We supply machines to workshops that make gravestones, worktops and carved stone. They want one robot cell (arm with cutting spindle, turntable, slab bench, tool store and fence) instead of three separate machines.

1. Volume is 30 cells a year, at a works cost of no more than €180,000 each.
2. The arm carries 240 kg at its tool flange at full reach. At slab height the tool works out to 2.8 m from the swing axis. Each arm axis reaches at least 80°/s.
3. The spindle gives 20 kW, 110 N m up to 1,750 rpm, and 8,000 rpm at most. It takes our customers' taper 40 holders to ISO 7388-1. The tool flange is ISO 9409-1-125-6-M10, so that other heads fit.
4. Slabs of up to 3.2 × 1.4 m and 1 t lie flat. The saw cuts through 100 mm.
5. Blocks of up to 15 t turn without end. Blocks of up to 0.9 m across can be clamped.
6. Tools change automatically: 14 tools and one large saw.
7. The tool returns to a point within ±0.2 mm.
8. The cell runs all day in water and slurry. Motors, gear units and connectors are IP65. Supplies are 400 V three-phase, water at 4 bar and air at 6 bar.
9. It fits a floor of 8.2 × 7.4 m, 250 mm of concrete, with a fence at least 1.8 m high on three sides. No single lift exceeds 1.5 t. We supply the control cabinet, the fence's panes and the guard for the open side.
10. A workshop's own fitter can change any drive motor without taking the arm apart.
11. Our works is an iron and aluminium foundry with a machine shop and a sheet-metal shop. It has no boring mill, no mill takes a casting much over a metre long, and it can't roll cones.

## Design

**What the stone asks of the arm**

1. **Loads.** Spindle and housing weigh about 90 kg and the saw 33 kg (estimates). Of the 240 kg, 117 kg remain, or 1.1 kN for cutting. The Ø550 blade needs 110 N m / 0.275 m = 400 N at its rim.
2. **Worst case.** With the arm stretched level, the payload alone puts 240 × 9.81 × 2.81 = 6.6 kN m on the shoulder. With the arm's own weight I estimate 13.7 kN m.

**One arm between bench, table and tools**

3. **Arm or gantry.** A gantry over slab and turntable needs straight guideways over 3 m long, which this works can't machine. An articulated arm needs accurate faces only at its joints, and reaches the sides of a block. So the bench, table, magazine and saw stand round one six-axis arm.
4. **Pedestal.** On the floor, the shoulder would lie at 645 mm, below the table's 730 mm top. A 580 mm pedestal raises it to 1,225 mm. Twelve M20 anchors on Ø1,225 hold it. Shoulder peak torque and balancer together, 24.6 kN m, pull about 4 × 24.6 / (12 × 1.225) = 6.7 kN on the worst anchor.
5. **Links.** The upper arm is 1,350 mm between axes, the forearm 1,220 mm with a 115 mm offset. Foot, column and upper arm are ductile iron, which is cheap and stiff. Beyond the elbow I pay for aluminium, because each kilogram at the wrist costs 9.81 × 2.57 = 25 N m at the shoulder.

**Holding 240 kg at full stretch**

6. **Balancer.** A drive for 13.7 kN m would need twice the motor and a larger reducer. Instead an oil-and-gas cylinder pulls on a pin 230 mm from the shoulder axis. Its 1.5 litre accumulator, 375 mm long, is charged to 180 bar with the arm upright. A full stroke pushes 0.35 litres into it: 180 × 1.5 / 1.15 = 235 bar. On 1,445 mm² they give 34 kN, and 34 × 0.225 m = 7.6 kN m. The drive keeps about 6.1 kN m. One litre at 140 bar would give 7.0 at full stretch, and in the worst pose, with the load on the spindle's axis, leave the drive 7.3 against its 6.8.
7. **Lever pin.** At its Ø40 shoulder it sees 34,000 N × 14 mm / 6,280 mm³ = 76 MPa. It is 42CrMo4.
8. **Drives.** Each rating is motor torque × ratio × 0.85, or less, to stay within the reducer's rating.
   - Swing: 32 N m × 220 gives 5.98 kN m, rounded down to 5.9. It lifts nothing; a sideways cut at full reach asks 1.1 kN × 3.3 m = 3.6, and the rest accelerates.
   - Shoulder: 32 × 250 gives 6.8 kN m against 5.9 to 6.1, depending on the pose, and 0.4 more with the load on the spindle's axis.
   - Elbow: 6.2 kN m against 3.4 from the payload, and about 5 with forearm and wrist.
   - Roll and bend: 1.45 and 1.40 kN m against 240 × 9.81 × 0.397 = 0.93.
   - Flange: 0.86 kN m against 1.1 kN × 0.52 m = 0.6 at the wheel.
   - Table: 6.8 kN m against 1.1 kN × 0.7 m = 0.8 from cutting.
9. **Reducers.** Cycloidal units carry each link on their own pair of main bearings. Twelve M16 screws hold the shoulder's carrier by friction: 12 × 125 kN × 0.15 × 0.11 m = 25 kN m, against a 17 kN m peak. The elbow's nine give 14 against 12.4, so two pins help them.

**A slim wrist in the spray**

10. **Motors behind the elbow.** Three 9 kg motors in the wrist, 1.49 m further forward, would add 27 × 9.81 × 1.49 = 395 N m at the elbow, and sit in the slurry. They stand behind the elbow and drive three concentric shafts: a Ø45 tube, a Ø30 tube and a Ø15 shaft. Belts and mitre gears lie ahead of the reducers, which divide their play by 125 or 200.
11. **Sealing.** Every reducer keeps its oil or grease sealed in, so the belts run dry.

**Accurate joints without a boring mill**

12. **Upper arm.** No mill takes it. Its hubs stay as cored, 6 mm clear of the reducers. The seats are ground, and a dowel and a diamond pin, in holes reamed in one jig, centre each reducer. The centre distance comes from the jig.
13. **Pedestal cone.** It can't be rolled, so it is spun, with a rounded shoulder under the top plate.

**Turning 15 t without loading the reducer**

14. **Table.** A crossed-roller bearing rated 900 kN carries the 147 kN. A 2 mm flex plate passes the reducer's torque to the platter and little of the block's tilt.
15. **Clamps.** Eight clamps move in 50 mm steps, and their slots bridge the step. Larger blocks stand by their own weight, with the clamps off.

**Spindle, saw and tool change**

16. **Saw size.** The spindle's foot reaches 132 mm from its axis toward the stone. A Ø550 blade leaves 275 − 132 = 143 mm of cut; a Ø400 blade would leave 68.
17. **Hood.** A torque pin enters a block beside the spindle's nose and keeps the hood still. The saw's water runs through the same pin.
18. **Magazine.** Sixteen acetal forks hold the tools by their standard grooves, under a powered lid. The saw has its own stand.

**Cables and hoses**

19. Motor cables rise through the hollow swing axis, in a sleeve with a Ø92 bore. Its rim stands 16 mm above the column's floor, and a gutter leads water away. Spindle power, water and air run outside in an 80 mm conduit. It limits the swing to 100° toward the table and 150° toward the magazine, whose last pocket needs 146°.

**Bought parts**

- Four equal main motors and three equal wrist motors
- Reducers, balancer, spindle, slewing bearing
- Mitre gears, belts, bearings, connectors, saw arbor
- Pedestal cone, unless your sheet-metal shop can spin it

**Making, at 30 cells a year**

- Foot, column, upper arm, forearm, fork, hand, wrist covers, spindle housing, clamps: sand-cast, since metal moulds wouldn't pay. They have draft and stock on machined faces, and all but the clamps have cores.
- Roll housing, guard ring, hand ring, nozzle ring, tool flange, adapter: turned, so they are round with drilled bolt circles.
- Long wrist shafts: sawn from ground bar and tube, with milled key seats.
- Swing pinion: turned, hobbed, case-hardened, ground.
- Table, magazine, saw stand: laser- or plasma-cut plate and sawn tube, welded. Table deck and hub are machined after welding.
- Bench and fence: sawn hollow section, welded; the bench planks are sawn extrusions.
- Shoulder cap and motor hood: vacuum-formed ABS with open, tapered shapes.
- Tool forks: 480 a year, laser-cut, then milled; too few for a mould.

**Assembly and service**

1. Anchor and level the pedestal.
2. Join column, swing reducer and foot; bolt the foot down, then fit pinion and motor.
3. Add upper arm, shoulder reducer and motor. Pin the balancer and charge it with the arm upright.
4. Fit elbow reducer and forearm.
5. Build the wrist on a bench and slide its shafts into the forearm; add belts and motors.
6. Fit spindle, cables and conduit; fill the oil.
7. Place table, bench, magazine, saw stand and fence.

Motors come out from outside: swing under the hood, shoulder under its cap, elbow in the open, wrist motors on their slides. The swing motor has to be drawn up together with its pinion and the pinion's bearing, which sits tight in the column; the pinion is held on the shaft by retaining compound and is then warmed off. The middle wrist motor comes out before the side ones, because their belts are laid through its opening. The table's leaves through the rear window after the oil is drained. The arm must be propped first, because each motor holds its axis's brake. A prop won't stop the balancer from lifting an empty arm, so a bolted lock between column and upper arm must hold the shoulder both ways, in whatever pose the motor fails. Its screws and their seats in both castings have to be worked out for a lift of up to 7.6 × 323 / 293 = 8.4 kN m, with the gas at 50°C.

**Check against the brief**

1. Cost: not costed; before release it has to be added up from quotes and your works' hours, and held against the €180,000. Repeated motors, sand castings and cut plate serve it. The reducers are slimmer than stock units and built to order, which costs money and lead time.
2. 240 kg at full reach: to be tested; by my estimate the shoulder needs 6.1 of its 6.8 kN m at full stretch, and about 5.9 with the upper arm 60° off upright and the forearm level. A load centred on the spindle's axis, 157 mm past the flange, adds 0.4 to both. That leaves 0.3 at full stretch, and each 10°C that the gas cools below its charging temperature takes 7.6 × 10 / 293 = 0.26 of it, so the charge for your coldest shift must be worked out first. I estimate 300 bar in the balancer for a fast stroke with the gas at 50°C; the cylinder's maker has to confirm that it stays under its 315 bar, also with the charge for the coldest shift. Reach: met, 3.27 m with the tool down and 3.17 m sawing. Speed: met with a light load, where the slowest axis makes 95°/s with its motor at 3,960 of 4,500 rpm. With 240 kg at full reach it is missed in steady motion, because the shoulder motor gives its 32 N m only up to 2,000 rpm, or 48°/s. With the load on the spindle's axis, the elbow's 6.7 kW keep about 60°/s against 5.4 kN m, and the shoulder's 50°/s against 6.5. Is that enough for you with the full load, or should shoulder and elbow get larger, dearer motors of about 10.7 and 8.9 kW?
3. Spindle, taper and flange: met; the bought spindle is rated 20 kW, 110 N m up to 1,750 rpm and 8,000 rpm at most, with taper 40, and the flange has six M10 on Ø125.
4. Slab size and load: met; the bench is 3.6 × 1.59 m, and the slab puts about 1.1 kN on each of nine planks. Their 12 mm top skin alone would see 1,100 N × 1,490 mm / 8 / 8,400 mm³ = 24 MPa, and yields at about 170. Saw depth: met, 143 mm. The far corner of a full slab lies at least 3.5 m from the swing axis, out of reach, so long slabs must be turned once.
5. Blocks: the bearing takes 15 t, with 147 of its 900 kN; deck, ribs and a block that stands off centre are to be tested. Endless turning: met, since no stop or cable holds the platter. Clamping: met, to about 1.0 m.
6. Tools: met, 16 and the saw. Only one of the 16 can be a Ø280 disc, because it has to leave through the open part of the magazine's front, and two side by side would touch at the 270 mm pitch.
7. ±0.2 mm: to be tested. The swing motor's seat on the column is ground and may not clean up fully, and the shoulder motor's seat must be gauged.
8. IP65: met by the bought units' ratings, except at the wrist motors' shafts. Those have no seals in the model yet, and must be ordered with them; the sealed joints are to be tested. Running all day: not shown; the life of reducers, bearings and belts has to be calculated for your duty. Supplies: met, with 400 V drives, water at 4 bar and air at 6 bar.
9. Floor: met, 7.4 × 6.6 m. Concrete: not shown; the anchors' depth in the 250 mm, and the floor's strength under a 15 t block, are to be settled before anything is installed. Fence: height met, 2.02 m. The turntable stands in front of the fence's ends, so the guard for the open side has to go round it. The fence stands 2.8 m behind the swing axis, within the stretched arm's reach, and people can stand behind it. So I make it a condition of your cabinet that it has a safety-rated limit on the arm's space, and on its speed near the fence, which stops the drives. The limit lies inside the fence by the stopping distance, which has to be measured with 240 kg. Heaviest lift: the arm, about 1.1 t, to be weighed.
10. Motor change: missed. Five of the seven come out as you ask, but the shoulder motor can't be changed safely until its lock is in, and drawing the swing motor with its tight bearing is to be tested.
11. Works' limits: met for the castings by the ground upper arm. The spun cone avoids rolling, but at 10 mm thick and 1.12 m across it has to be bought from a metal spinner unless your sheet-metal shop can spin it. Pedestal and platter are machined after welding, and at 1.3 and 1.4 m across may need an outside shop.

The model that follows has no shoulder lock, no shaft seals on the wrist motors and no larger motors. Don't release the cell before the lock and the seals are in, the cost and the balancer's charge are worked out, the space limit is set and tested in your cabinet, and you have answered on the motors.

design.py (build123d, millimetres) builds the pieces and their assembly, and ends with product, the parts list, where each made piece names the folder of its shop programs. Its other words: bodies: what moves as one, the first standing still; joins: how the copies of a body hold; joints: a tree, each at 0 in the pose drawn; loops: pins that close a linkage; couples: gears, screws, belts and cables; followers: pushed along until they touch; cables: drawn only; order: each copy with the way it comes from, and how far; show: about six seconds of the product at work; stands: false if it is held, hung or bolted down; mounted: what a wall, door or bench holds; pushed: stays until it is moved on; carries: the load of its use; yearly: how many are made in a year; spec: the ratings, loads, sizes and flows of such a product; drives: what moves each axis; tools: tool points with their payload. Part 1 of 7:

FILE: design.py
"""Stone-cutting robot cell: six-axis arm with electrospindle, rotary table, slab bench, tool magazine, saw station and fence."""

import functools
import math
from contextlib import contextmanager
from typing import NamedTuple

from build123d import *


# Axes. Each link is drawn with its arm reaching toward -x and its motors' side toward -y.
PEDESTAL_HEIGHT, SHOULDER_OUT, SHOULDER_HEIGHT, UPPER_ARM, ELBOW_OFFSET, FOREARM, WRIST_TO_FLANGE, WRIST_TO_SPINDLE = 580, 330, 645, 1350, 115, 1220, 240, 397
SWING, LEAN, DIP = -18, 23.5, 22.5
SWING_LIMIT, LEAN_LIMITS, ELBOW_LIMITS, ROLL_LIMIT, BEND_LIMIT = 185, (-50, 85), (-120, 168), 350, 122

# Pedestal
FLOOR_FLANGE_D, FLOOR_FLANGE_T, ANCHOR_CIRCLE, LEVELLER_ANGLE = 1320, 25, 1225, 6.5
PEDESTAL_TOP_D, PEDESTAL_TOP_T, CONE_RADII, CONE_WALL = 910, 37, (562, 440), 10

# Foot
FOOT_FLANGE_R, FOOT_FLANGE_T, FOOT_PAD, FOOT_BOLT_CIRCLE, FOOT_TOP = 420, 24, 30, 770, 215
FOOT_WALL, FOOT_CEILING, FOOT_TOP_R, HOUSING_END, HOUSING_HALF, HOUSING_TOP, HOUSING_FLOOR = 16, 180, 198, 425, 165, 302, 200
BOX_LENGTH, BOX_SEAM, BOX_TOP, BOX_HALF = 270, 243, 297, 160
BOARD_SIZE, BOARD_T, BOARD_CORNER, BOARD_AT, BOARD_PLUGS = (150, 80), 1.6, 3, 215, (-50, 0, 50)

# Column
NECK_R, NECK_RIM_R, NECK_FACE, BAND_TOP, BAND_BOTTOM, DECK, COLUMN_WALL = 225, 233, 320, 346, 236, 392, 16
DRUM_R, DRUM_NEAR, DRUM_FAR, NOSE_R, CARRIER_FACE, PILOT, HUB_WALL = 254, -205, 100, 150, 185, 3, 38
MOTOR_1_OUT, MOTOR_1_FACE, MOTOR_2_FACE, MOTOR_2_PAD, SLEEVE_D, HARNESS_WAY = 150, 470, -20, 270, 100, (85, 448)  # the way's heading and height
SLEEVE_UPSTAND, GUTTER = 16, (44, 66, DECK - 4)  # water that falls in beside the balancer leaves by a gutter under the harness: its width, start and floor
CAP_TURN, CAP_R, CAP_POINT, CAP_POINT_R, CAP_HEIGHT = -35, 168, 195, 50, 105
PIVOT, PIVOT_R, PIVOT_SIDES, PIVOT_GAP, PIN_D = (460, 575), 67, (-62, 254), (20, 215), 40
BALANCER_PLANE, BALANCER_LEVER, BALANCER_LUG, EYE_WIDTH = 155, 230, -5, 28
HAUNCH_X, HAUNCH_TOE, HAUNCH_TOP = (-50, 135), 175, 570  # the tail's far wall thickens inward round the harness way, and so takes the balancer's pull into the neck
STOP_RING_T, HORN_HALF, HORN_REACH, HORN_STOP, STOP_LUG_HALF, OVERRUN = 20, 32, 312, 43, 12, 1.5  # each hard stop stands OVERRUN past the range
HOOD_SEAT, HOOD_X, HOOD_Y, HOOD_HEIGHT = 652, (30, 505), (-215, 88), 124
FORMED_WALL, FORMED_SHEET = 3, 4
CHEEK_ROWS = [(345, -190, 200, -196, 150, 130), (410, -310, 196, -201, 112, 100), (460, -400, 162, -200, 96, 85),
              (550, -440, 92, -199, 95, 75), (645, -440, 0, -198, 94, 60), (720, -440, -72, -197, 93, 50), (800, -440, -145, -196, 92, 40)]  # z, x0, x1, y0, y1, corner
TAIL_ROWS = [(-44, 372, 650, -140, 250, 50), (110, 380, 649, -140, 250, 50), (200, 426, 648, -139, 250, 50), (285, 457, 645, -124, 250, 48),
             (375, 486, 641, -72, 250, 36), (460, 511, 638, -44, 250, 24)]  # x, z0, z1, y0, y1, corner

# Upper arm
ARM_NEAR, ARM_PARTING, ARM_FAR, ARM_WALL, SHOULDER_HUB_R, ELBOW_HUB_R = 194, 255, 324, 12, 215, 174
ARM_ROWS = [(60, -192, 186, 199, 314), (240, -168, 150, 199, 315), (450, -146, 140, 200, 340), (760, -120, 136, 200, 345), (1020, -112, 132, 200, 336),
            (1180, -126, 138, 199, 315), (1300, -148, 152, 199, 314)]  # z, front, rear, ridge, back
CORE_HOLES, CORE_PLUG_FACES, CORE_HOLE_X, CORE_HOLE_D, HARNESS_CLAMPS = (420, 700, 980), (336, 343, 336), 20, 70, (330, 1070)

# Forearm, from the point of its line that lies over the elbow
FOREARM_NOSE, FOREARM_NOSE_R, GEAR_CASE_FACE, MOTOR_PLATE_T, FOREARM_WALL, ELBOW_DRUM_R, MOTOR_3_FACE = -672, 120, 135, 12, 10, 128, -155
FOREARM_ROWS = [(-655, 30, 17, 30, -17, 34, -34, 82), (-450, 36, 28, 36, -12, 48, -30, 76), (-200, 36, 28, 36, -16, 46, -32, 76), (-70, 50, 36, 36, -16, 50, -32, 76),
                (10, 92, 53, 34, -12, 59, -23, 77), (62, 109, 60, 30, -6, 64, -14, 78), (145, 109, 60, 30, -6, 64, -14, 78)]  # x, upper corner, lower corner, top, bottom, corner
WRIST_MOTOR_RISE, BELT_CENTRES, PULLEY_TEETH, BELT_PLANES = 60, 127.5, (44, 44, 30), ((86, 102), (105, 121), (124, 145))  # dry belts for axes 4, 5 and 6
SLIDE_T, SLIDE_TRAVEL = 8, (-6, 2)  # each wrist motor sits on a slide, which is raised to tension its belt
SHAFT_D, SHAFT_BORES, REAR_BEARING_AT, ROLL_TUBE_END = (45, 30, 15), (34, 20), 36, 86
BRACKET_X, BRACKET_FACE, BRACKET_TOP, BRACKET_BOTTOM, ELBOW_FITTING_X = (-448, -236), -128, 152, -33, -325

# Wrist, from its centre
ROLL_FRONT, ROLL_NOSE_R, GUARD_RING_T, ROLL_BOLT_CIRCLE, ROLL_SPIGOT = 380, 96, 40, 212, 190
FORK_FLANGE, FORK_FLANGE_R, CHEEK_R, CHEEK_INSIDE, CHEEK_FACE, CROSS_AT, CROTCH_R = 375, 75, 116, 62, 99, 170, 46
NECK_ROWS = [(170, 95, 45, 20), (212, 94, 46, 22), (250, 82, 49, 30), (290, 64, 52, 40), (330, 55, 55, 46)]  # x, half width, half height, corner
CARTRIDGE_D, CARTRIDGE_NOSE, PULLEY_AT, CROSS_TEETH, BELT_WIDTH, NECK_BEARING_AT = 60, 40, 119, 34, 25, 290
PINION_5_BACK, PINION_6_BACK, ROLLER_AT, TENSIONER_D, TENSIONER_THROW = 75, 29, (110, 13), 36, 3
HAND_HALF, HAND_R, HAND_FACE, HAND_RING_R, HAND_RING_END, COVER_HEIGHT = 58, 95, -144, 105, -228, 72
CAST_GAP = 6  # the room where two raw cast faces pass, and round a reducer in a cored hub

# Spindle, from the point where the flange's axis crosses its own
HOUSING_R, HOUSING_ENDS, SPINDLE_D, SPINDLE_FLANGE_T, REAR_COVER_END, NOZZLE_RING_T = 105, (-115, 138), 170, 18, 312, 12
PLATE_T, NOSE_END, HOLDER_END, TOOL_LENGTH, CONDUIT_D, CLAMP_AT = 25, -180, -215, 290, 80, 445

# Rotary table
TABLE_AT, TABLE_APOTHEM, TABLE_FOOT_APOTHEM, TABLE_FOOT_T, TABLE_WALL, TABLE_DECK, TABLE_DECK_T = (-20, -2990), 319, 473, 20, 10, 485, 40
PLATTER_D, PLATTER_TOP, PLATTER_LAYER, TABLE_NECK_R, CLAMP_R, RIB_T = 1390, 730, 20, 236, 525, 25
TALL_COVER, SQUARE_COVER, GUSSET_SPAN = (220, 350, 222), (190, 185, 300), 230  # width, height and height of the middle
REAR_COVER, REAR_WINDOW, SPOT_FACE, MOTOR_FLANGE_T = (240, 394, 232), (196, 350), 2, 25  # the motor comes out through the rear window

# Bench
BENCH_X, BENCH_FRONT, BENCH_UNDER, BEAM, PLANKS, PLANK_PITCH, PLANK_HEIGHT = (-3010, -1420), -935, 300, (100, 180, 6), 10, 360, 50
LEG, LEG_ROWS, LEG_STEP, BENCH_FOOT, BENCH_TURN = (200, 150, 6), (-760, 485, 1750), 130, (290, 170, 20), -1.5

# Tool magazine
MAGAZINE_AT, MAGAZINE_SIZE, FRONT_PANEL_FROM, RACK_ROWS, POCKET_PITCH, POCKETS = (190, 1380), (2450, 820, 900), 760, ((240, 855), (480, 1030)), 270, 8
LID_PIVOT, LID_CHORD, LID_START, LID_RISE, LID_OFFSET = (697, 737), 690, 18, 310, 168  # the pivot lies so that the shut lid reaches the front

# Saw station
SAW_AT, SAW_HEIGHT, BLADE_D, SAW_HOOD_R, SAW_HOOD_WIDTH, SAW_POST, SAW_BOX = (-985, 1620), 985, 550, 330, 56, (180, 100, 5), (300, 395, 625, 835)

# Fence
FENCE_LEFT, FENCE_FRONT, FENCE_HEIGHT, SIDE_BAY, BACK_BAYS, POST, RAIL, RAIL_HEIGHTS = -3860, -2100, 2020, 1640, (1780, 1850, 1850, 1640), 80, 40, (136, 1077, 2000)
FENCE_FOOT = (260, 200, 12)

BLUE, BLACK, GREY, LIGHT, CREAM = "#0b3560 paint", "#222426 paint", "#9ba1a5 paint", "#c6cacf paint", "#eeeee6 paint"
S235, S355, C45, CR_MO, GEAR_STEEL, INOX, IRON = "mild steel S235", "structural steel S355", "steel C45", "alloy steel 42CrMo4", "case-hardening steel 16MnCr5", "stainless steel 304", "ductile iron"
A356, AL_BAR, AL_SHEET = "aluminium A356", "aluminium 6061-T6", "aluminium 5052-H32"  # the foundry delivers its aluminium castings in the T6 temper

# ---------------------------------------------------------------- drawing aids

PITCH = {3: 0.5, 4: 0.7, 5: 0.8, 6: 1, 8: 1.25, 10: 1.5, 12: 1.75, 16: 2, 20: 2.5, 24: 3}
CLEARANCE = {3: 3.4, 4: 4.5, 5: 5.5, 6: 6.6, 8: 9, 10: 11, 12: 13.5, 16: 17.5, 20: 22, 24: 25}
CAP_HEAD = {3: (5.5, 2.5, 6.5), 4: (7, 3, 8), 5: (8.5, 4, 10), 6: (10, 5, 11), 8: (13, 6, 15), 10: (16, 8, 18), 12: (18, 10, 20), 16: (24, 14, 26), 20: (30, 17, 33)}  # ISO 4762: head, key, counterbore
POINT, HSS_POINT = math.tan(math.radians(20)) / 2, math.tan(math.radians(31)) / 2  # the points of a carbide and a steel drill, per mm of diameter
LEAD_IN, PIN_FIT = 0.8, 0.03  # a pin's hole is reamed under by PIN_FIT where it is pressed in, and over where it only locates
DRAFT = math.tan(math.radians(1.5))
ON_FLOOR = (Align.CENTER, Align.CENTER, Align.MIN)
PIECES, MAKERS = {}, {}


def made(name, material, finish, **more):
    """Enters a piece that the shop makes in the parts list."""
    def enter(function):
        PIECES[name], MAKERS[name] = {"folder": name.lower().replace(" ", "_"), "material": material, "finish": finish, **more}, function
        return function
    return enter


def buy(name, what, function, *sizes, **more):
    """Enters a bought piece in the parts list."""
    PIECES[name], MAKERS[name] = {"bought": what, **more}, lambda: function(*sizes)


def polar(r, degrees):
    return (r * math.cos(math.radians(degrees)), r * math.sin(math.radians(degrees)))


def circle_of(d, count, start=0):
    return [polar(d / 2, start + 360 * k / count) for k in range(count)]


def turned_by(degrees, x, y):
    (a, b), (c, d) = polar(x, degrees), polar(y, degrees + 90)
    return (a + c, b + d)


def corners(w, h, x=0, y=0):
    return [(x + i * w / 2, y + j * h / 2) for i, j in ((1, 1), (-1, 1), (-1, -1), (1, -1))]


def facing(way, x=0, y=0, z=0):
    """The plane through a point that looks along an axis. Its x is the piece's x; on a plane that looks along x, the piece's y."""
    normal = [(way[1] == letter) * (1 if way[0] == "+" else -1) for letter in "XYZ"]
    return Plane((x, y, z), (0, 1, 0) if way[1] == "X" else (1, 0, 0), normal)


def round_z(r, degrees, z):
    """The plane that looks out from the z axis at a point."""
    return Plane((*polar(r, degrees), z), (0, 0, 1), (*polar(1, degrees), 0))


def round_y(r, degrees, y, x=0, z=0):
    """The plane that looks out from an axis along y; the angle runs from +x to +z."""
    u, v = polar(1, degrees)
    return Plane((x + r * u, y, z + r * v), (0, 1, 0), (u, 0, v))


def outline(points, radius=0, plane=Plane.XY):
    """A polygon with rounded corners."""
    with BuildSketch(plane) as sketch:
        turn = sum(a[0] * b[1] - a[1] * b[0] for a, b in zip(points, [*points[1:], points[0]]))
        Polygon(*(points if turn > 0 else points[::-1]), align=None)
        if radius:
            fillet(sketch.vertices(), radius)
    return sketch.sketch


def hull(circles, plane=Plane.XY):
    """The outline round circles (x, y, r), listed counter-clockwise; one with a negative r presses in from outside."""
    ways = [math.atan2(b[1] - a[1], b[0] - a[0]) - math.acos((a[2] - b[2]) / math.dist(a[:2], b[:2])) for a, b in zip(circles, [*circles[1:], circles[0]])]
    on = lambda c, way: (c[0] + c[2] * math.cos(way), c[1] + c[2] * math.sin(way))
    edges = []
    for k, c in enumerate(circles):
        sweep_angle = (ways[k] - ways[k - 1]) % math.tau - math.tau * (c[2] < 0)
        edges.append(Edge.make_three_point_arc(on(c, ways[k - 1]), on(c, ways[k - 1] + sweep_angle / 2), on(c, ways[k])))
        edges.append(Edge.make_line(on(c, ways[k]), on(circles[(k + 1) % len(circles)], ways[k])))
    return plane * Face(Wire(edges))


def even(rows, count):
    """Rows at even steps, on curves that pass through the given ones and never overshoot them."""
    rates = [[(v - u) / (b[0] - a[0]) for u, v in zip(a, b)] for a, b in zip(rows, rows[1:])]
    slopes = [rates[0], *([2 * p * q / (p + q) if p * q > 0 else 0 for p, q in zip(a, b)] for a, b in zip(rates, rates[1:])), rates[-1]]
    out = []
    for i in range(count):
        s = rows[0][0] + (rows[-1][0] - rows[0][0]) * i / (count - 1)
        k = min(sum(r[0] <= s for r in rows) - 1, len(rows) - 2)
        h = rows[k + 1][0] - rows[k][0]
        t = (s - rows[k][0]) / h
        out.append([(1 + 2 * t) * (1 - t) ** 2 * a + t * (1 - t) ** 2 * h * p + t * t * (3 - 2 * t) * b + t * t * (t - 1) * h * q for a, b, p,
                    q in zip(rows[k], rows[k + 1], slopes[k], slopes[k + 1])])
    return out


def sections(rows, shape, plane, wall=0, count=24):
    """The sections of a loft: each row is a place along the plane's normal and the sizes from which shape gives circles."""
    return [hull([(x, y, r - wall) for x, y, r in shape(*row[1:])], plane.offset(row[0])) for row in even(rows, count)]


def spin(profile, plane=Plane.XY, mode=Mode.ADD, radius=0):
    """Revolves a half section (r, z) about the plane's normal."""
    with BuildSketch(Plane(plane.origin, plane.x_dir, -plane.y_dir)) as sketch:
        add(outline([p[:2] for p in profile]))
        for r, z, *edge in profile:
            if edge:
                fillet(sketch.vertices().sort_by_distance((r, z))[0], edge[0])
    revolve(sketch.sketch, Axis(plane.origin, plane.z_dir), mode=mode)


def ring(inner, outer, z0, z1, edge=0):
    """The half section of a ring, from diameters."""
    a, b = inner / 2, outer / 2
    return [(a, z0), (b - edge, z0), (b, z0 + edge), (b, z1 - edge), (b - edge, z1), (a, z1)] if edge else [(a, z0), (b, z0), (b, z1), (a, z1)]


def seat(d, depth, plane):
    """Cuts a round seat with its lead-in into the plane."""
    spin([(0, 0), (d / 2 + LEAD_IN, 0), (d / 2, -LEAD_IN), (d / 2, -depth), (0, -depth)], plane, Mode.SUBTRACT)


def passage(d, *points):
    """Cuts drillings that meet at the points; every second one is a size larger, and each runs a little past the next."""
    for k, (a, b) in enumerate(zip(points, points[1:])):
        run, past = Vector(b) - Vector(a), 0.3 * d
        spin(ring(0, d + k % 2, -past * (k > 0), run.length + past * (k < len(points) - 2)), Plane(a, z_dir=run), Mode.SUBTRACT)


def block(x0, x1, y0, y1, z0, z1, radius=0, mode=Mode.ADD):
    extrude(outline([(x0, y0), (x1, y0), (x1, y1), (x0, y1)], radius, Plane.XY.offset(z0)), z1 - z0, mode=mode)


def folded(points, t, radius, plane=Plane.XY):
    """The section of bent sheet along its middle line; radius is the inner one."""
    with BuildSketch(plane) as sketch:
        with BuildLine():
            FilletPolyline(*points, radius=radius + t / 2)
            offset(amount=t / 2, side=Side.BOTH, kind=Kind.ARC)
        make_face()
        for end, before in ((points[0], points[1]), (points[-1], points[-2])):
            with Locations(Pos(*end) * Rot(0, 0, math.degrees(math.atan2(end[1] - before[1], end[0] - before[0])))):
                Rectangle(t, 1.2 * t, align=(Align.MIN, Align.CENTER), mode=Mode.SUBTRACT)
    return sketch.sketch


class Holes(NamedTuple):
    """Like holes at points of a face. depth is that of the full diameter or the thread; sink that of a counterbore."""
    face: Plane
    points: list
    d: float
    depth: float
    through: bool = True
    tapped: bool = False
    reamed: bool = False
    bore: float = 0
    sink: float = 0
    point: float = POINT

    @property
    def pitch(self):
        return PITCH[self.d] if self.tapped else 0

    @property
    def drill(self):
        return round(self.d - self.pitch + 0.01, 1) if self.tapped else round(self.d) - 0.25 if self.reamed else self.d

    @property
    def drilled(self):
        return self.depth + (0 if self.through else 3 * self.pitch)

    def mouths(self):
        return [self.face.from_local_coords(p) for p in self.points]

    def threads(self):
        return [{"male": False, "d": self.d, "pitch": self.pitch, "from": list(p), "to": list(p - self.face.z_dir * self.depth)} for p in self.mouths()]


def tapped(face, points, d, depth, through=False):
    return Holes(face, points, d, depth, through, tapped=True)


def clear(face, points, d, depth, sink=0):
    """Clearance holes for screws of size d."""
    return Holes(face, points, CLEARANCE[d], depth, bore=CAP_HEAD[d][2] if sink else 0, sink=sink)


def dowel_holes(face, points, d, depth, tight, through=False):
    return Holes(face, points, d - PIN_FIT if tight else d + PIN_FIT, depth, through, reamed=True)


def mark(face, point=(0, 0)):
    """A mastering mark. Each axis has a pair, which lines up with the arm upright and toward -x, the forearm level and the wrist straight.
    A two-pin gauge in the pair finds the motor's turn, and the resolver gives the angle within that turn."""
    return Holes(face, [point], 3, 2.5, False, point=HSS_POINT)


def drill(*sets):
    bits = []
    for h in sets:
        r, small = h.d / 2, h.drill / 2
        mouth = [(h.bore / 2, 0), (h.bore / 2, -h.sink), (r, -h.sink)] if h.sink else [(r, 0)]
        tip = [(0, -h.depth)] if h.through else [(small, -h.depth)] * (small < r) + [(small, -h.drilled)] * h.tapped + [(0, -h.drilled - 2 * small * h.point)]
        with BuildPart(mode=Mode.PRIVATE) as bit:
            spin([(0, 0), *mouth, (r, -h.depth), *tip])
        bits += [h.face.location * Pos(*p) * bit.part.solid() for p in h.points]
    if bits:
        add(bits, mode=Mode.SUBTRACT)


# ---------------------------------------------------------------- plates, tubes and shells

PLATES, TUBES, SHELLS = {}, {}, {}


def make_plate(points, t, radius, openings, holes):
    with BuildPart() as piece:
        extrude(points() if callable(points) else outline(points, radius), t, dir=(0, 0, 1))
        for opening in openings:
            extrude(opening(), t, dir=(0, 0, 1), mode=Mode.SUBTRACT)
        drill(*holes)
    return piece.part


def plate(name, material, finish, points, t, radius=0, cut=(), drilled=(), openings=()):
    """A flat piece: its outline, the holes that are cut with it, and those that are drilled afterwards."""
    PLATES[name] = (t, drilled)
    made(name, material, finish)(functools.partial(make_plate, points, t, radius, openings, [*cut, *drilled]))


def disc(d):
    with BuildSketch() as sketch:
        Circle(d / 2)
    return sketch.sketch


def make_tube(w, h, wall, length, holes):
    with BuildPart() as piece:
        with BuildSketch():
            RectangleRounded(w, h, 2 * wall)
            RectangleRounded(w - 2 * wall, h - 2 * wall, wall, mode=Mode.SUBTRACT)
        extrude(amount=length)
        drill(*holes)
    return piece.part


def tube(name, material, finish, section, length, holes=()):
    """A sawn hollow section along z."""
    TUBES[name] = (section, length, holes)
    made(name, material, finish)(functools.partial(make_tube, *section, length, holes))


def make_shell(r, t, length, angle, opening, holes):
    """Rolled sheet about z; it runs counter-clockwise from +x. opening: from and to, in degrees and in z."""
    with BuildPart() as piece:
        revolve(outline(ring(2 * r, 2 * (r + t), 0, length), 0, Plane.XZ), Axis.Z, angle)
        if opening:
            revolve(outline(ring(2 * r - 2, 2 * (r + t) + 2, *opening[2:]), 0, Plane.XZ.rotated((0, 0, opening[0]))), Axis.Z, opening[1] - opening[0], mode=Mode.SUBTRACT)
        drill(*holes)
    return piece.part


def shell(name, material, finish, *sizes, opening=(), holes=()):
    SHELLS[name] = (*sizes, opening, holes)
    made(name, material, finish)(functools.partial(make_shell, *SHELLS[name]))


on_top = lambda t: Plane.XY.offset(t)

# ---------------------------------------------------------------- gears and keys

KEYS = {15: (5, 5, 3), 24: (8, 7, 4), 30: (6, 4, 2.5), 32: (10, 8, 5), 45: (8, 5, 3)}  # DIN 6885 by shaft: width, height, depth in the shaft
HUB_PLAY, BACKLASH, GEAR_MODULE = 0.03, 0.15, 2.5


def keyway_top(d):
    return d / 2 - KEYS[d][2] + KEYS[d][1] + 0.2


def keyed_bore(d, z0, z1):
    """Cuts the bore of a hub that slides onto its shaft, with its keyway toward +x."""
    spin(ring(0, d + HUB_PLAY, z0, z1), mode=Mode.SUBTRACT)
    block(0, keyway_top(d), -KEYS[d][0] / 2, KEYS[d][0] / 2, z0, z1, mode=Mode.SUBTRACT)


def key_on(d, z, length, mode):
    """A round-ended key on the +x side of a shaft, or its seat."""
    width, height, depth = KEYS[d]
    with BuildSketch(facing("+X", d / 2 - depth, 0, z)) as sketch:
        SlotOverall(length, width, rotation=90)
    extrude(sketch.sketch, height, mode=mode)


def make_key(d, length):
    with BuildPart() as key:
        key_on(d, 0, length, Mode.ADD)
    return key.part


def half_tooth(r, module, teeth, backlash):
    """Half the angle that an involute tooth of 20 degrees fills at the radius r."""
    base = module * teeth / 2 * math.cos(math.radians(20))
    involute = lambda a: math.tan(a) - a
    return math.degrees((math.pi / 2 - backlash / module) / teeth + involute(math.radians(20)) - involute(math.acos(min(base / r, 1))))


def spur_teeth(module, teeth, z):
    """The outline of a spur gear with a tooth on +x."""
    root, tip = module * (teeth / 2 - 1.25), module * (teeth / 2 + 1)
    foot = max(root + 0.3 * module, module * teeth / 2 * math.cos(math.radians(20)))
    flank = [(r, half_tooth(r, module, teeth, BACKLASH)) for r in (foot, (foot + tip) / 2 - 0.1 * module, tip)]
    run_out = flank[0][1] + math.degrees(0.2 * module / root)
    edges = []
    for k in range(teeth):
        middle, after = 360 * k / teeth, 360 * (k + 1) / teeth
        edges += [Edge.make_three_point_arc(*(polar(r, middle + side * a) for r, a in flank)) for side in (1, -1)]
        edges += [Edge.make_line(polar(foot, middle + side * flank[0][1]), polar(root, middle + side * run_out)) for side in (1, -1)]
        edges += [Edge.make_line(polar(tip, middle - flank[2][1]), polar(tip, middle + flank[2][1])), Edge.make_line(polar(root, middle + run_out), polar(root, after - run_out))]
    return Plane.XY.offset(z) * Face(Wire(edges))


def set_screw_hole(outside, bore, z):
    """Through a hub, opposite its key."""
    return tapped(facing("-X", -outside / 2, 0, z), [(0, 0)], 4, (outside - bore) / 2 + 0.5, True)


def make_set_screw(length):
    with BuildPart() as screw:
        spin([(0, 0), (1.25, 0), (2, 0.75), (2, length), (0, length)])
        extrude(outline(circle_of(2.3, 6), plane=Plane.XY.offset(length)), -2, mode=Mode.SUBTRACT)
    return screw.part


HUBS_SET = {}  # by hub: its bore, and the place and length of its set screw
for length in (5, 8, 16):
    buy(f"Set screw M4x{length}", f"set screw ISO 4029 M4 x {length}", make_set_screw, length, finish="blackened steel", material="steel",
        threads=[{"male": True, "d": 4, "pitch": 0.7, "from": [0, 0, length], "to": [0, 0, 0]}])


def make_mitre(module, teeth, width, bore, hub, mounting, boss):
    """A straight mitre gear with its apex at the origin and its hub toward +z; the boss at its back takes the thrust."""
    r, m = module * teeth / 2, module * math.sqrt(0.5)
    toe = 1 - width / (r * math.sqrt(2))
    spur = teeth * math.sqrt(2)

    def flank(height, side, share):
        radius = module * (spur / 2 + height)
        angle = 180 / teeth - half_tooth(radius, module, spur, 0.2) * math.sqrt(2)
        return Vector(*polar(r + height * m, 180 / teeth + side * angle), r - height * m) * share

    with BuildPart() as gear:
        front = toe * (r + 1.5 * m)
        spin([(0, front), (toe * (r - 1.5 * m), front), (toe * (r + m), toe * (r - m)), (r + m, r - m), (r - 2.2 * m, r + 2.2 * m), (hub / 2, r + 2.2 * m), (hub / 2, mounting - 1),
              (boss / 2, mounting - 1), (boss / 2, mounting), (0, mounting)])
        heights = (-1.25, -0.5, 0, 0.55, 1.2)
        gap = Solid.make_loft([Wire.make_polygon([flank(h, 1, s) for h in heights] + [flank(h, -1, s) for h in heights[::-1]]) for s in (toe - 0.04, 1.04)], ruled=True)
        with PolarLocations(0, teeth):
            add(gap, mode=Mode.SUBTRACT)
        keyed_bore(bore, 0, mounting)
        drill(set_screw_hole(hub, bore, mounting - 5))
    return gear.part


def buy_mitre(name, what, module, teeth, width, bore, hub, mounting, boss):
    HUBS_SET[name] = (bore, mounting - 5, 5)
    buy(name, f"mitre gear m{module} z{teeth}, hardened, {what}", make_mitre, module, teeth, width, bore, hub, mounting, boss, finish="blackened steel", material="steel",
        threads=set_screw_hole(hub, bore, mounting - 5).threads())


# The wrist's catalogue gears, pulleys and belts
buy_mitre("Mitre pinion 5", "long hub, bore 30", 2, 28, 11, 30, 44, PINION_5_BACK, 36)
buy_mitre("Mitre gear", "bore 15", 2, 28, 11, 15, 30, CARTRIDGE_NOSE, 21)
buy_mitre("Mitre pinion 6", "short hub", 1.5, 24, 8, 15, 28, PINION_6_BACK, 27)
buy_mitre("Mitre wheel 6", "long hub", 1.5, 24, 8, 15, 26, CARTRIDGE_NOSE, 21)


def pulley_d(teeth):
    """The outside diameter of an HTD 5M pulley."""
    return round(5 * teeth / math.pi - 1.14, 1)


def make_pulley(teeth, bore, z, flange_at, hub, holes):
    """z: the ends of its teeth; hub: its diameter and its ends."""
    with BuildPart() as pulley:
        spin(ring(0, pulley_d(teeth), *z))
        with Locations((0, 0, z[0])), PolarLocations(pulley_d(teeth) / 2 - 0.5, teeth):
            Cylinder(1.5, z[1] - z[0], align=ON_FLOOR, mode=Mode.SUBTRACT)
        spin(ring(0, pulley_d(teeth) + 7, flange_at, flange_at + 1))
        spin(ring(0, *hub))
        keyed_bore(bore, min(hub[1], z[0]) - 1, max(hub[2], z[1]) + 1)
        drill(*holes)
    return pulley.part


BELT_T = 1.8  # its back; the teeth are left off


def belt_outline(teeth, span, roller, out):
    """The line that lies out from the belt's inside. roller: where the tensioner presses on its back."""
    r = pulley_d(teeth) / 2 + out
    return hull([(0, 0, r), (span, 0, r), *([(*roller, out - BELT_T - TENSIONER_D / 2 - 0.05)] if roller else [])])


def make_belt(teeth, span, z, width, roller):
    with BuildPart() as belt:
        with BuildSketch(Plane.XY.offset(z)):
            add(belt_outline(teeth, span, roller, BELT_T))
            add(belt_outline(teeth, span, roller, 0), mode=Mode.SUBTRACT)
        extrude(amount=width)
    return belt.part


def buy_pulley(name, teeth, bore, *sizes, screwed=None):
    """screwed: the diameter through which its set screw goes, and that screw's place and length."""
    holes = [set_screw_hole(screwed[0], bore, screwed[1])] if screwed else []
    if screwed:
        HUBS_SET[name] = (bore, *screwed[1:])
    buy(name, f"timing pulley HTD 5M, {teeth} teeth, keyed bore {bore}", make_pulley, teeth, bore, *sizes, holes, finish="steel", material="steel",
        threads=[t for h in holes for t in h.threads()])


def buy_belt(name, teeth, span, z, width, roller=None):
    length = 5 * round(belt_outline(teeth, span, roller, 0.57).outer_wire().length / 5)
    buy(name, f"high-power timing belt HTD {length}-5M-{width}", make_belt, teeth, span, z, width, roller, finish="black rubber", material="rubber")


MOTOR_FACE = GEAR_CASE_FACE + MOTOR_PLATE_T + SLIDE_T
buy_pulley("Wrist pulley", CROSS_TEETH, 15, (PULLEY_AT, PULLEY_AT + BELT_WIDTH + 2), PULLEY_AT - 1, (21, CHEEK_FACE + 8, PULLEY_AT),
           screwed=(pulley_d(CROSS_TEETH), PULLEY_AT + 11, 16))
buy_belt("Wrist belt", CROSS_TEETH, CROSS_AT, PULLEY_AT + 1, BELT_WIDTH, ROLLER_AT)
SHAFT_HUBS = ((54.5, REAR_BEARING_AT + 16), (40, ROLL_TUBE_END + 0.5), (25, BELT_PLANES[1][1] + 0.2))  # diameter and start; the second reaches into the first pulley's bore
for k, (teeth, span, (z0, z1)) in enumerate(zip(PULLEY_TEETH, (BELT_CENTRES, BELT_CENTRES, WRIST_MOTOR_RISE), BELT_PLANES)):
    buy_pulley(f"Shaft pulley {k + 4}", teeth, SHAFT_D[k], (z0, z1), z0 - 1, (*SHAFT_HUBS[k], z0))
    buy_pulley(f"Motor pulley {k + 4}", teeth, 24, (z0, z1), z1, (42, z1, MOTOR_FACE - 5), screwed=(42, MOTOR_FACE - 18, 8) if k < 2 else (pulley_d(teeth), (z0 + z1) / 2, 8))
    buy_belt(f"Motor belt {k + 4}", teeth, span, z0 + 0.5, z1 - z0 - 1)

# The roller presses a deep bight into the belt's back, so that its eccentric takes up 2.7 of length either way
TENSIONER_AT, TENSIONER_GRIP = (ROLLER_AT[0] - TENSIONER_THROW, ROLLER_AT[1]), 32


def make_tensioner():
    """It stands on the cheek, and turns about its screw at the origin; its flanges keep the belt on the pulleys."""
    low = PULLEY_AT - CHEEK_FACE
    with BuildPart() as tensioner:
        spin(ring(0, 18, 0, low))
        roller = facing("+Z", TENSIONER_THROW)
        spin(ring(0, TENSIONER_D, low, low + BELT_WIDTH + 2), roller)
        for z in (low - 1, low + BELT_WIDTH + 2):
            spin(ring(0, TENSIONER_D + 6, z, z + 1), roller)
        top = low + BELT_WIDTH + 3
        drill(clear(Plane.XY.offset(top), [(0, 0)], 8, top, top - TENSIONER_GRIP))
    return tensioner.part


buy("Belt tensioner", "eccentric tensioning roller 36 x 27 with flanges, on ball bearings", make_tensioner, finish="steel", grams=160)


# ---------------------------------------------------------------- screws, bearings and fittings

def make_cap_screw(d, length):
    head, key, _ = CAP_HEAD[d]
    end = min(0.12 * d, 0.6)
    with BuildPart() as screw:
        spin([(0, -length), (d / 2 - end, -length), (d / 2, end - length), (d / 2, 0), (head / 2, 0), (head / 2, 0.9 * d), (head / 2 - 0.09 * d, d), (0, d)])
        extrude(outline(circle_of(key / math.cos(math.pi / 6), 6), plane=Plane.XY.offset(d)), -0.55 * d, mode=Mode.SUBTRACT)
    return screw.part


def make_button_screw(d, length):
    head, height, key = {4: (7.6, 2.2, 2.5), 5: (9.5, 2.75, 3), 6: (10.5, 3.3, 4), 8: (14, 4.4, 5)}[d]
    with BuildPart() as screw:
        spin([(0, -length), (d / 2 - 0.6, -length), (d / 2, 0.6 - length), (d / 2, 0), (head / 2, 0), (head / 2, 0.15 * height), (0.44 * head, 0.45 * height),
              (0.24 * head, height), (0, height)])
        extrude(outline(circle_of(key / math.cos(math.pi / 6), 6), plane=Plane.XY.offset(height)), -0.6 * height, mode=Mode.SUBTRACT)
    return screw.part


def make_hex_bolt(d, length):
    with BuildPart() as bolt:
        spin([(0, -length), (d / 2 - 0.6, -length), (d / 2, 0.6 - length), (d / 2, 0), (0, 0)])
        extrude(outline(circle_of(1.5 * d / math.cos(math.pi / 6), 6)), 0.625 * d)
    return bolt.part


def make_anchor(d, grip):  # its length in the floor is left off
    with BuildPart() as anchor:
        spin([(0, -grip), (d / 2, -grip), (d / 2, 0), (0.92 * d, 0), (0.92 * d, 3), (d / 2, 3), (d / 2, d + 6), (d / 2 - 1, d + 7), (0, d + 7)])
        extrude(outline(circle_of(1.5 * d / math.cos(math.pi / 6), 6), plane=Plane.XY.offset(3)), 0.8 * d)
    return anchor.part


for d in (12, 20):
    buy(f"Anchor M{d}", f"resin floor anchor M{d} with nut and filling washer", make_anchor, d, d, finish="zinc steel", material="steel")
SCREWS = {"Screw": ("ISO4762", make_cap_screw), "Button screw": ("ISO7380", make_button_screw), "Bolt": ("ISO4017", make_hex_bolt)}


def make_ring(inner, outer, z0, z1, edge=0):
    with BuildPart() as piece:
        spin(ring(inner, outer, z0, z1, edge))
    return piece.part


def make_turned(profile):
    with BuildPart() as piece:
        spin(profile)
    return piece.part


def make_hex_fitting(d, thread, across, profile, bore=0):
    """A threaded fitting with a hexagon, and what stands on it."""
    with BuildPart() as fitting:
        spin(ring(0, d, -thread, 0))
        extrude(outline(circle_of(across / math.cos(math.pi / 6), 6)), 7)
        spin([(0, 7), *profile])
        if bore:
            Hole(bore / 2)
    return fitting.part


def make_dowel(d, length):
    return make_ring(0, d, 0, length, d / 10)


def make_circlip(groove, outside, t):
    with BuildPart() as clip:
        with BuildSketch():
            Circle(outside / 2)
            Circle(groove / 2 - 0.15, mode=Mode.SUBTRACT)
            Rectangle(outside, 5, align=(Align.MIN, Align.CENTER), mode=Mode.SUBTRACT)
        extrude(amount=t)
    return clip.part


male = lambda d, length: [{"male": True, "d": d, "pitch": PITCH[d], "from": [0, 0, 0], "to": [0, 0, -length]}]
buy("Breather", "sintered breather M10", make_hex_fitting, 10, 11, 17, [(7, 7), (7, 20, 2), (0, 20)], finish="brass", grams=20, threads=male(10, 11))
buy("Port plug", "screw plug M16 with sealing ring", make_hex_fitting, 16, 8, 24, [(10, 7), (9, 11), (0, 11)], finish="chrome", grams=40, threads=male(16, 8))
buy("Drain plug", "magnetic drain plug M12 with sealing ring", make_hex_fitting, 12, 10, 17, [(7, 7), (6, 9), (0, 9)], finish=BLUE, grams=20, threads=male(12, 10))
buy("Vent plug", "venting screw plug M16 with cap", make_hex_fitting, 16, 10, 24, [(11, 7), (11, 20, 2), (0, 20)], finish=BLUE, grams=50, threads=male(16, 10))


def make_socket_plug():
    """It seals in its thread, whose taper is left off"""
    with BuildPart() as plug:
        spin(ring(0, 10, -8, 0, 0.6))
        extrude(outline(circle_of(5 / math.cos(math.pi / 6), 6)), -4, mode=Mode.SUBTRACT)
    return plug.part


buy("Socket plug", "taper plug M10 with hexagon socket and thread sealant", make_socket_plug, finish=BLUE, grams=4, threads=male(10, 8))
buy("Grease nipple", "grease nipple M10 with cap", make_hex_fitting, 10, 6, 11, [(2.5, 7), (2.5, 10), (3.25, 12), (2.5, 14), (0, 14)], finish=BLUE, grams=8, threads=male(10, 6))
for d, length in ((8, 20), (12, 32)):
    buy(f"Dowel {d}x{length}", f"ISO2338 {d}x{length}", make_dowel, d, length, finish="steel")
CIRCLIPS = {40: (37.5, 49, 1.75), 50: (47, 60, 2)}  # DIN 471 by shaft: groove, outside and thickness
GROOVE_PLAY = 0.15
for d, sizes in CIRCLIPS.items():
    buy(f"Circlip {d}", f"circlip DIN 471 {d} x {sizes[2]}", make_circlip, *sizes, finish="blackened steel", material="spring steel", flexible=True)
BUFFERS = {"Buffer 50": (50, 30), "Buffer 63": (63, 40)}
for name, (d, length) in BUFFERS.items():
    buy(name, f"polyurethane buffer {d} x {length} with M10 stud", make_turned, [(0, -12), (5, -12), (5, 0), (d / 2, 0), (d / 2, length, 5), (0, length)],
        finish="#34373a plastic", grams=round(d * d * length / 750), threads=male(10, 12))

# Bore, outside and width
BEARINGS = {"6202": (15, 35, 11), "6206": (30, 62, 16), "6009": (45, 75, 16), "6010": (50, 80, 16), "61912": (60, 85, 13)}
RING_FIT = 0.03  # N6, which alone holds a drawn cup
SEATS = {size: outside - (0.01 if size == "6202" else 0.02) for size, (_, outside, _) in BEARINGS.items()}  # K6 in the steel cartridges and M6 in the castings, each with a shoulder
for size, (bore, outside, width) in BEARINGS.items():
    race = bore + 0.32 * (outside - bore)
    name = f"deep-groove ball bearing {size}-2RS, {bore} x {outside} x {width}"
    buy(f"Bearing {size} inner ring", name, make_ring, bore - 0.01, race, 0, width, finish="steel")  # at the low limit of its bore
    buy(f"Bearing {size} outer ring", name, make_ring, race + 0.1, outside, 0, width, 0.3, finish="steel")
NEEDLE_SEAT, NEEDLE_CUPS = 14, {SHAFT_D[0]: 37, SHAFT_D[1]: 21}  # the drawn cups' width, and their diameter by tube; their seals keep oil and grease from running between the shafts
for d, outside, grams in zip(SHAFT_D[1:], NEEDLE_CUPS.values(), (27, 12)):
    buy(f"Needle bearing {d}", f"sealed drawn-cup needle bearing HK{d}{NEEDLE_SEAT}-RS, {d} x {outside} x {NEEDLE_SEAT}", make_ring, d + 0.04, outside, 0, NEEDLE_SEAT, finish="steel",
        grams=grams)
THRUST_STACK = {"Thrust washer": ("hardened thrust washer AS1528, 15 x 28 x 1", 1), "Thrust needle cage": ("axial needle cage AXK1528, 15 x 28 x 2", 2),
                "Thrust race": ("hardened bearing washer LS1528, 15 x 28 x 2.75", 2.75)}
for name, (what, t) in THRUST_STACK.items():
    buy(name, what, make_ring, 15.1, 28, 0.01, t - 0.01, finish="steel", grams=round(3 * t))


def make_shaft_seal(d, outside, width):
    """Its open side, toward the oil, is +z; its lip is drawn into the shaft that it runs on."""
    lip, rim = d / 2 - 0.3, outside / 2 + 0.1
    return make_turned([(lip + 2, 0), (rim, 0), (rim, width), (rim - 2, width), (rim - 2, 2.5), (lip + 3.5, 2.5), (lip + 3.5, width - 2), (lip + 1.5, width - 2), (lip, width - 3.5)])


def buy_seal(name, d, outside, width, unit=None):
    """unit: the bought unit that it comes in."""
    buy(name, unit or f"radial shaft seal DIN 3760 {d} x {outside} x {width}, NBR", make_shaft_seal, d, outside, width, finish="black rubber", material="rubber NBR")


def make_o_ring(inside, cord):
    """It lies under z = 0."""
    with BuildPart() as seal:
        with Locations((0, 0, -cord / 2)):
            Torus((inside + cord) / 2, cord / 2)
    return seal.part


buy("Steady bush", "oil-filled sintered bronze bush 15 x 20 x 20", make_ring, 15.1, 19.9, 0, 20, finish="brass", grams=20)


# ---------------------------------------------------------------- cycloidal reducers

class Reducer(NamedTuple):
    """A two-stage cycloidal unit. Its output face lies on z = 0 and its flange toward -z."""
    name: str
    what: str
    flange: float
    body: float
    carrier: float
    bore: float
    length: float
    flange_t: float
    rear_pilot: float
    case_bolts: tuple  # circle, count, size
    carrier_bolts: tuple  # circle, size, angles within each of the three posts
    dowel: tuple = ()  # diameter and length of the two that share the torque with the screws
    case_dowel: tuple = ()  # of the two that centre the case

    @property
    def flange_front(self):
        return self.rear_pilot + self.flange_t - self.length

    @property
    def case_points(self):
        return circle_of(*self.case_bolts[:2], 180 / self.case_bolts[1])

    @property
    def carrier_points(self):
        return [polar(self.carrier_bolts[0] / 2, post + a) for post in (60, 180, 300) for a in self.carrier_bolts[2]]

    @property
    def dowel_points(self):
        return [polar(self.carrier_bolts[0] / 2, a) for a in (101, -101)]

    def dowel_holes(self, face, tight):
        """Half of each dowel stands in the carrier, and half is pressed into the link."""
        return dowel_holes(face, self.dowel_points, self.dowel[0], self.dowel[1] / 2 + 1, tight)

    def case_dowel_holes(self, face, tight):
        return dowel_holes(face, circle_of(self.case_bolts[0], 2), self.case_dowel[0], self.case_dowel[1] / 2 + 1, tight)

    @property
    def carrier_grip(self):
        return self.length - self.carrier_bolts[1] - 2

    @property
    def carrier_threads(self):
        return tapped(Plane.XY, self.carrier_points, self.carrier_bolts[1], 2 * self.carrier_bolts[1] + 2)

    @property
    def cranks(self):
        return circle_of((self.carrier + self.bore) / 2, 3), (self.carrier - self.bore) / 10

    def posts(self, play, z):
        """The three posts that tie the carrier's flanges together through the discs."""
        inner, outer, half = self.bore / 2 + 0.13 * (self.carrier - self.bore) / 2 - play, self.carrier / 2 - 2 + play, 33 + math.degrees(play / self.bore)
        return [outline([polar(r, post + a * half) for r, a in ((inner, -1), (outer, -1), (outer, -0.33), (outer, 0.33), (outer, 1), (inner, 1), (inner, 0))], 0,
                        Plane.XY.offset(z)) for post in (60, 180, 300)]


# The arm's joints are slimmer than stock units of these ratings, so the reducers are built to the arm maker's order; their screws are of class 12.9
SWING_REDUCER = Reducer("Swing reducer", "hollow cycloidal reducer 55:1, 6.3 kN m", 440, 380, 330, 140, 115, 28, 7, (412, 16, 12), (250, 16, (-24, -8, 8, 24)))
SHOULDER_REDUCER = Reducer("Shoulder reducer", "cycloidal reducer 250:1, 7 kN m", 374, 314, 270, 70, 125, 28, 0, (352, 16, 12), (220, 16, (-22.5, -7.5, 7.5, 22.5)), (), (12, 32))
TABLE_REDUCER = SHOULDER_REDUCER._replace(name="Table reducer", what="cycloidal reducer 250:1, 7 kN m, with tapped output", flange=380, body=320, case_dowel=())
ELBOW_REDUCER = Reducer("Elbow reducer", "cycloidal reducer 240:1, 6.2 kN m", 294, 244, 210, 60, 125, 28, 0, (276, 18, 10), (168, 16, (-20, 0, 20)), (12, 32), (8, 20))
WRIST_REDUCER = Reducer("Wrist reducer", "cycloidal reducer 200:1, 1.5 kN m", 174, 144, 124, 60, 60, 12, 4, (160, 16, 8), (100, 10, (-22, 0, 22)), (8, 20))
HAND_REDUCER = WRIST_REDUCER._replace(name="Flange reducer", what="cycloidal reducer 125:1, 0.95 kN m", case_bolts=(160, 16, 6), carrier_bolts=(100, 8, (-20, 0, 20)))
RACE = 0.22  # each flange of the carrier, with its main bearing, takes this share of the length
PILOT_PLAY = 0.06  # the mean of H7 on h7
GREASE_WAY, GREASE_AT = 5, -30  # two holes through the wrist reducer's case, over its discs
INPUT_SEAL, INPUT_SEAL_WIDTH = 15, 7  # a seal in the carrier's bore runs on a journal that is so much smaller


def race_d(r):
    return r.carrier + 0.55 * (r.body - r.carrier)


def make_reducer_case(r):
    with BuildPart() as case:
        spin(ring(race_d(r), r.body - PILOT_PLAY, -r.length, -PILOT - 2, 0.8))
        spin(ring(r.body - 4, r.flange - PILOT_PLAY, r.rear_pilot - r.length, r.flange_front))
        spin(ring(race_d(r) - 4, race_d(r) + 1, -(1 - RACE) * r.length, -RACE * r.length - 6))
        drill(clear(facing("+Z", z=r.flange_front), r.case_points, r.case_bolts[2], r.flange_t))
        if r.case_dowel:
            drill(r.case_dowel_holes(facing("+Z", z=r.flange_front), False))
        if r is WRIST_REDUCER:
            drill(*(Holes(round_z(r.body / 2, a, GREASE_AT), [(0, 0)], GREASE_WAY, (r.body - race_d(r)) / 2 + 3) for a in (90, -90)))
    return case.part

def make_reducer_carrier(r, through):
    with BuildPart() as carrier:
        spin(ring(r.bore, r.carrier, -RACE * r.length - 6, 0, 0.8))
        spin(ring(r.carrier - PILOT_PLAY, r.carrier + 2, -PILOT - 1, 0), mode=Mode.SUBTRACT)
        spin(ring(r.bore, r.carrier, -r.length, -(1 - RACE) * r.length))
        spin(ring(0, r.bore + 6, -17, -13), mode=Mode.SUBTRACT)
        for post in r.posts(0, -(1 - RACE) * r.length):
            extrude(post, (1 - 2 * RACE) * r.length - 6)
        with Locations(*[(x, y, 3 - r.length) for x, y in r.cranks[0]]):
            Cylinder(r.cranks[1] * 0.7, r.length - 10, align=ON_FLOOR, mode=Mode.SUBTRACT)
        drill(clear(facing("-Z", z=-r.length), r.carrier_points, r.carrier_bolts[1], r.length, r.length - r.carrier_grip) if through else r.carrier_threads)
        if r.dowel:
            drill(r.dowel_holes(Plane.XY, False))
    return carrier.part


def disc_t(r):
    return (1 - 2 * RACE) * r.length / 2 - 4


def make_reducer_disc(r):
    with BuildPart() as disc:
        spin(ring(r.bore + 1, race_d(r) - 5, 0, disc_t(r)))
        for post in r.posts(1, 0):
            extrude(post, disc_t(r), mode=Mode.SUBTRACT)
        with Locations(*r.cranks[0]):
            Hole(r.cranks[1])
    return disc.part


def make_reducer_crank(r):
    big, small, z0, z1 = r.cranks[1], r.cranks[1] * 0.7, -(1 - RACE) * r.length, -RACE * r.length - 6
    return make_turned([(0, 3 - r.length), (small, 3 - r.length), (small, z0), (big, z0), (big, z1), (small, z1), (small, -7), (0, -7)])


for r, through in ((SWING_REDUCER, False), (SHOULDER_REDUCER, True), (TABLE_REDUCER, False), (ELBOW_REDUCER, True), (WRIST_REDUCER, True), (HAND_REDUCER, False)):
    steel = {"finish": "blackened steel", "material": "steel"}
    buy(f"{r.name} case", r.what, make_reducer_case, r, **steel)
    buy(f"{r.name} carrier", r.what, make_reducer_carrier, r, through, finish="steel", material="steel", threads=[] if through else r.carrier_threads.threads())
    buy(f"{r.name} disc", r.what, make_reducer_disc, r, finish="steel", material="steel")
    buy(f"{r.name} crank", r.what, make_reducer_crank, r, **steel)
    buy(f"{r.name} main bearing", r.what, make_ring, r.carrier + 0.1, race_d(r), 0, RACE * r.length - 6, finish="steel", material="steel")
    buy(f"{r.name} lip seal", r.what, make_ring, r.carrier + 0.1, race_d(r), -11, -PILOT - 2, finish="black rubber", material="rubber NBR")
# Shoulder and elbow have a shaft seal toward their motors, and the roll unit one on the bend tube.
# The bend and flange units are sealed all round: a second lip seal and a shaft seal close the back, and a cap the front
for r in (SHOULDER_REDUCER, ELBOW_REDUCER):
    buy_seal(f"{r.name} input seal", r.bore - INPUT_SEAL, r.bore, INPUT_SEAL_WIDTH, r.what)
for r in (WRIST_REDUCER, HAND_REDUCER):
    buy_seal(f"{r.name} input seal", SHAFT_D[1], r.bore, INPUT_SEAL_WIDTH, r.what)
    rim = r.bore / 2 + 0.1
    buy(f"{r.name} end cap", r.what, make_turned, [(0, 0), (rim, 0), (rim, INPUT_SEAL_WIDTH), (rim - 2, INPUT_SEAL_WIDTH), (rim - 2, 2), (0, 2)], finish="black rubber",
        material="rubber NBR")

CENTRE_GEAR_TEETH, PINION_1_TEETH, CENTRE_GEAR_WIDTH = 96, 24, 25


def journal_in(r, start):
    """The part of an input that runs in the carrier, with the collar that locates it."""
    spin(ring(0, r.bore - 0.1, start, -8))
    spin(ring(0, r.bore + 5.8, -16.9, -13.1))


def make_centre_gear():
    r = SWING_REDUCER
    with BuildPart() as gear:
        extrude(spur_teeth(GEAR_MODULE, CENTRE_GEAR_TEETH, -r.length - 5 - CENTRE_GEAR_WIDTH), CENTRE_GEAR_WIDTH, dir=(0, 0, 1))
        journal_in(r, -r.length - 5)
        Hole(SLEEVE_D / 2 + 5)
    return gear.part


def make_input_shaft(r, motor_face):
    """The reducer's sun gear shaft, with the socket for the motor's shaft."""
    inward = -1 if motor_face > 0 else 1
    with BuildPart() as shaft:
        journal_in(r, -RACE * r.length)
        if motor_face > 0:
            spin(ring(0, r.bore - INPUT_SEAL, -10, 3, 1))
        spin(ring(0, 34, *sorted((-10, motor_face + 64 * inward))))
        spin(ring(0, 50, *sorted((motor_face + 8 * inward, motor_face + 68 * inward)), 1))
        keyed_bore(32, *sorted((motor_face, motor_face + 60 * inward)))
    return shaft.part


def make_roll_input():
    with BuildPart() as sleeve:
        journal_in(WRIST_REDUCER, -WRIST_REDUCER.length)
        keyed_bore(SHAFT_D[0], -WRIST_REDUCER.length, 0)
    return sleeve.part


def make_wrist_input(key_length, *steps):
    """A wrist reducer's solid input; steps are diameters and where they end, the last one keyed."""
    with BuildPart() as shaft:
        journal_in(WRIST_REDUCER, -30)
        for d, end in steps:
            spin(ring(0, d, end, -30))
        key_on(15, steps[-1][1] + key_length / 2 + 1, key_length, Mode.ADD)
    return shaft.part


BEND_CARRIER, FLANGE_CARRIER = HAND_HALF - PILOT, WRIST_REDUCER.length - WRIST_REDUCER.rear_pilot - HAND_FACE
TABLE_CARRIER, TABLE_MOTOR_FACE = TABLE_DECK - TABLE_DECK_T + SPOT_FACE - TABLE_REDUCER.flange_front, PILOT - TABLE_REDUCER.length - MOTOR_FLANGE_T
buy("Swing reducer centre gear", SWING_REDUCER.what, make_centre_gear, finish="steel", material="steel")
for name, r, function, sizes in (
    ("Shoulder reducer input", SHOULDER_REDUCER, make_input_shaft, (SHOULDER_REDUCER, CARRIER_FACE - MOTOR_2_FACE)),
    ("Table reducer input", TABLE_REDUCER, make_input_shaft, (TABLE_REDUCER, TABLE_MOTOR_FACE)),
    ("Elbow reducer input", ELBOW_REDUCER, make_input_shaft, (ELBOW_REDUCER, CARRIER_FACE - MOTOR_3_FACE)),
    ("Roll reducer input", WRIST_REDUCER, make_roll_input, ()),
    ("Bend reducer input", WRIST_REDUCER, make_wrist_input, (25, (30, BEND_CARRIER - CHEEK_FACE - 8), (15, BEND_CARRIER - PULLEY_AT - BELT_WIDTH - 2))),
    ("Flange reducer input", HAND_REDUCER, make_wrist_input, (16, (30, CARTRIDGE_NOSE - FLANGE_CARRIER), (15, CARTRIDGE_NOSE - 18 - FLANGE_CARRIER))),
):
    buy(name, r.what, function, *sizes, finish="steel", material="steel")


# ---------------------------------------------------------------- servomotors

class Motor(NamedTuple):
    """A servomotor with its flange on z = 0, its shaft toward +z and its sockets toward -y."""
    name: str
    what: str
    flange: float
    flange_t: float
    body: float
    length: float
    spigot: float
    bolt_circle: float
    bolt: int
    shaft: tuple
    grams: int
    shield: float = 20  # the front end shield, which holds the bearing
    seal: tuple = ()  # outside and width of a shaft seal before that bearing

    @property
    def points(self):
        return circle_of(self.bolt_circle, 4, 45)

    @property
    def inside(self):
        return self.body - 14 if self.body > 120 else self.body - 16

    @property
    def sockets(self):
        """Power with the brake, then the resolver."""
        return [facing("-Y", x, -self.body / 2, 50 - self.length) for x in (-18, 18)]


# The main motor is oil-tight, because it is the floor of the table's oil room; its spigot and screws go in there with sealant
MAIN_MOTOR = Motor("Main motor", "servomotor 400 V, 6.7 kW, 32 N m at 2000 rpm, 4500 rpm at most, with 24 V brake, resolver and shaft seal", 190, 18, 156, 235, 180, 215, 12, (32, 58), 27000,
                   24, (52, 7))
WRIST_MOTOR = Motor("Wrist motor", "servomotor 400 V, 2.8 kW, 11 N m at 2400 rpm, 4500 rpm at most, with 24 V brake and resolver", 105, 13, 102, 235, 95, 115, 8, (24, 50), 9000)
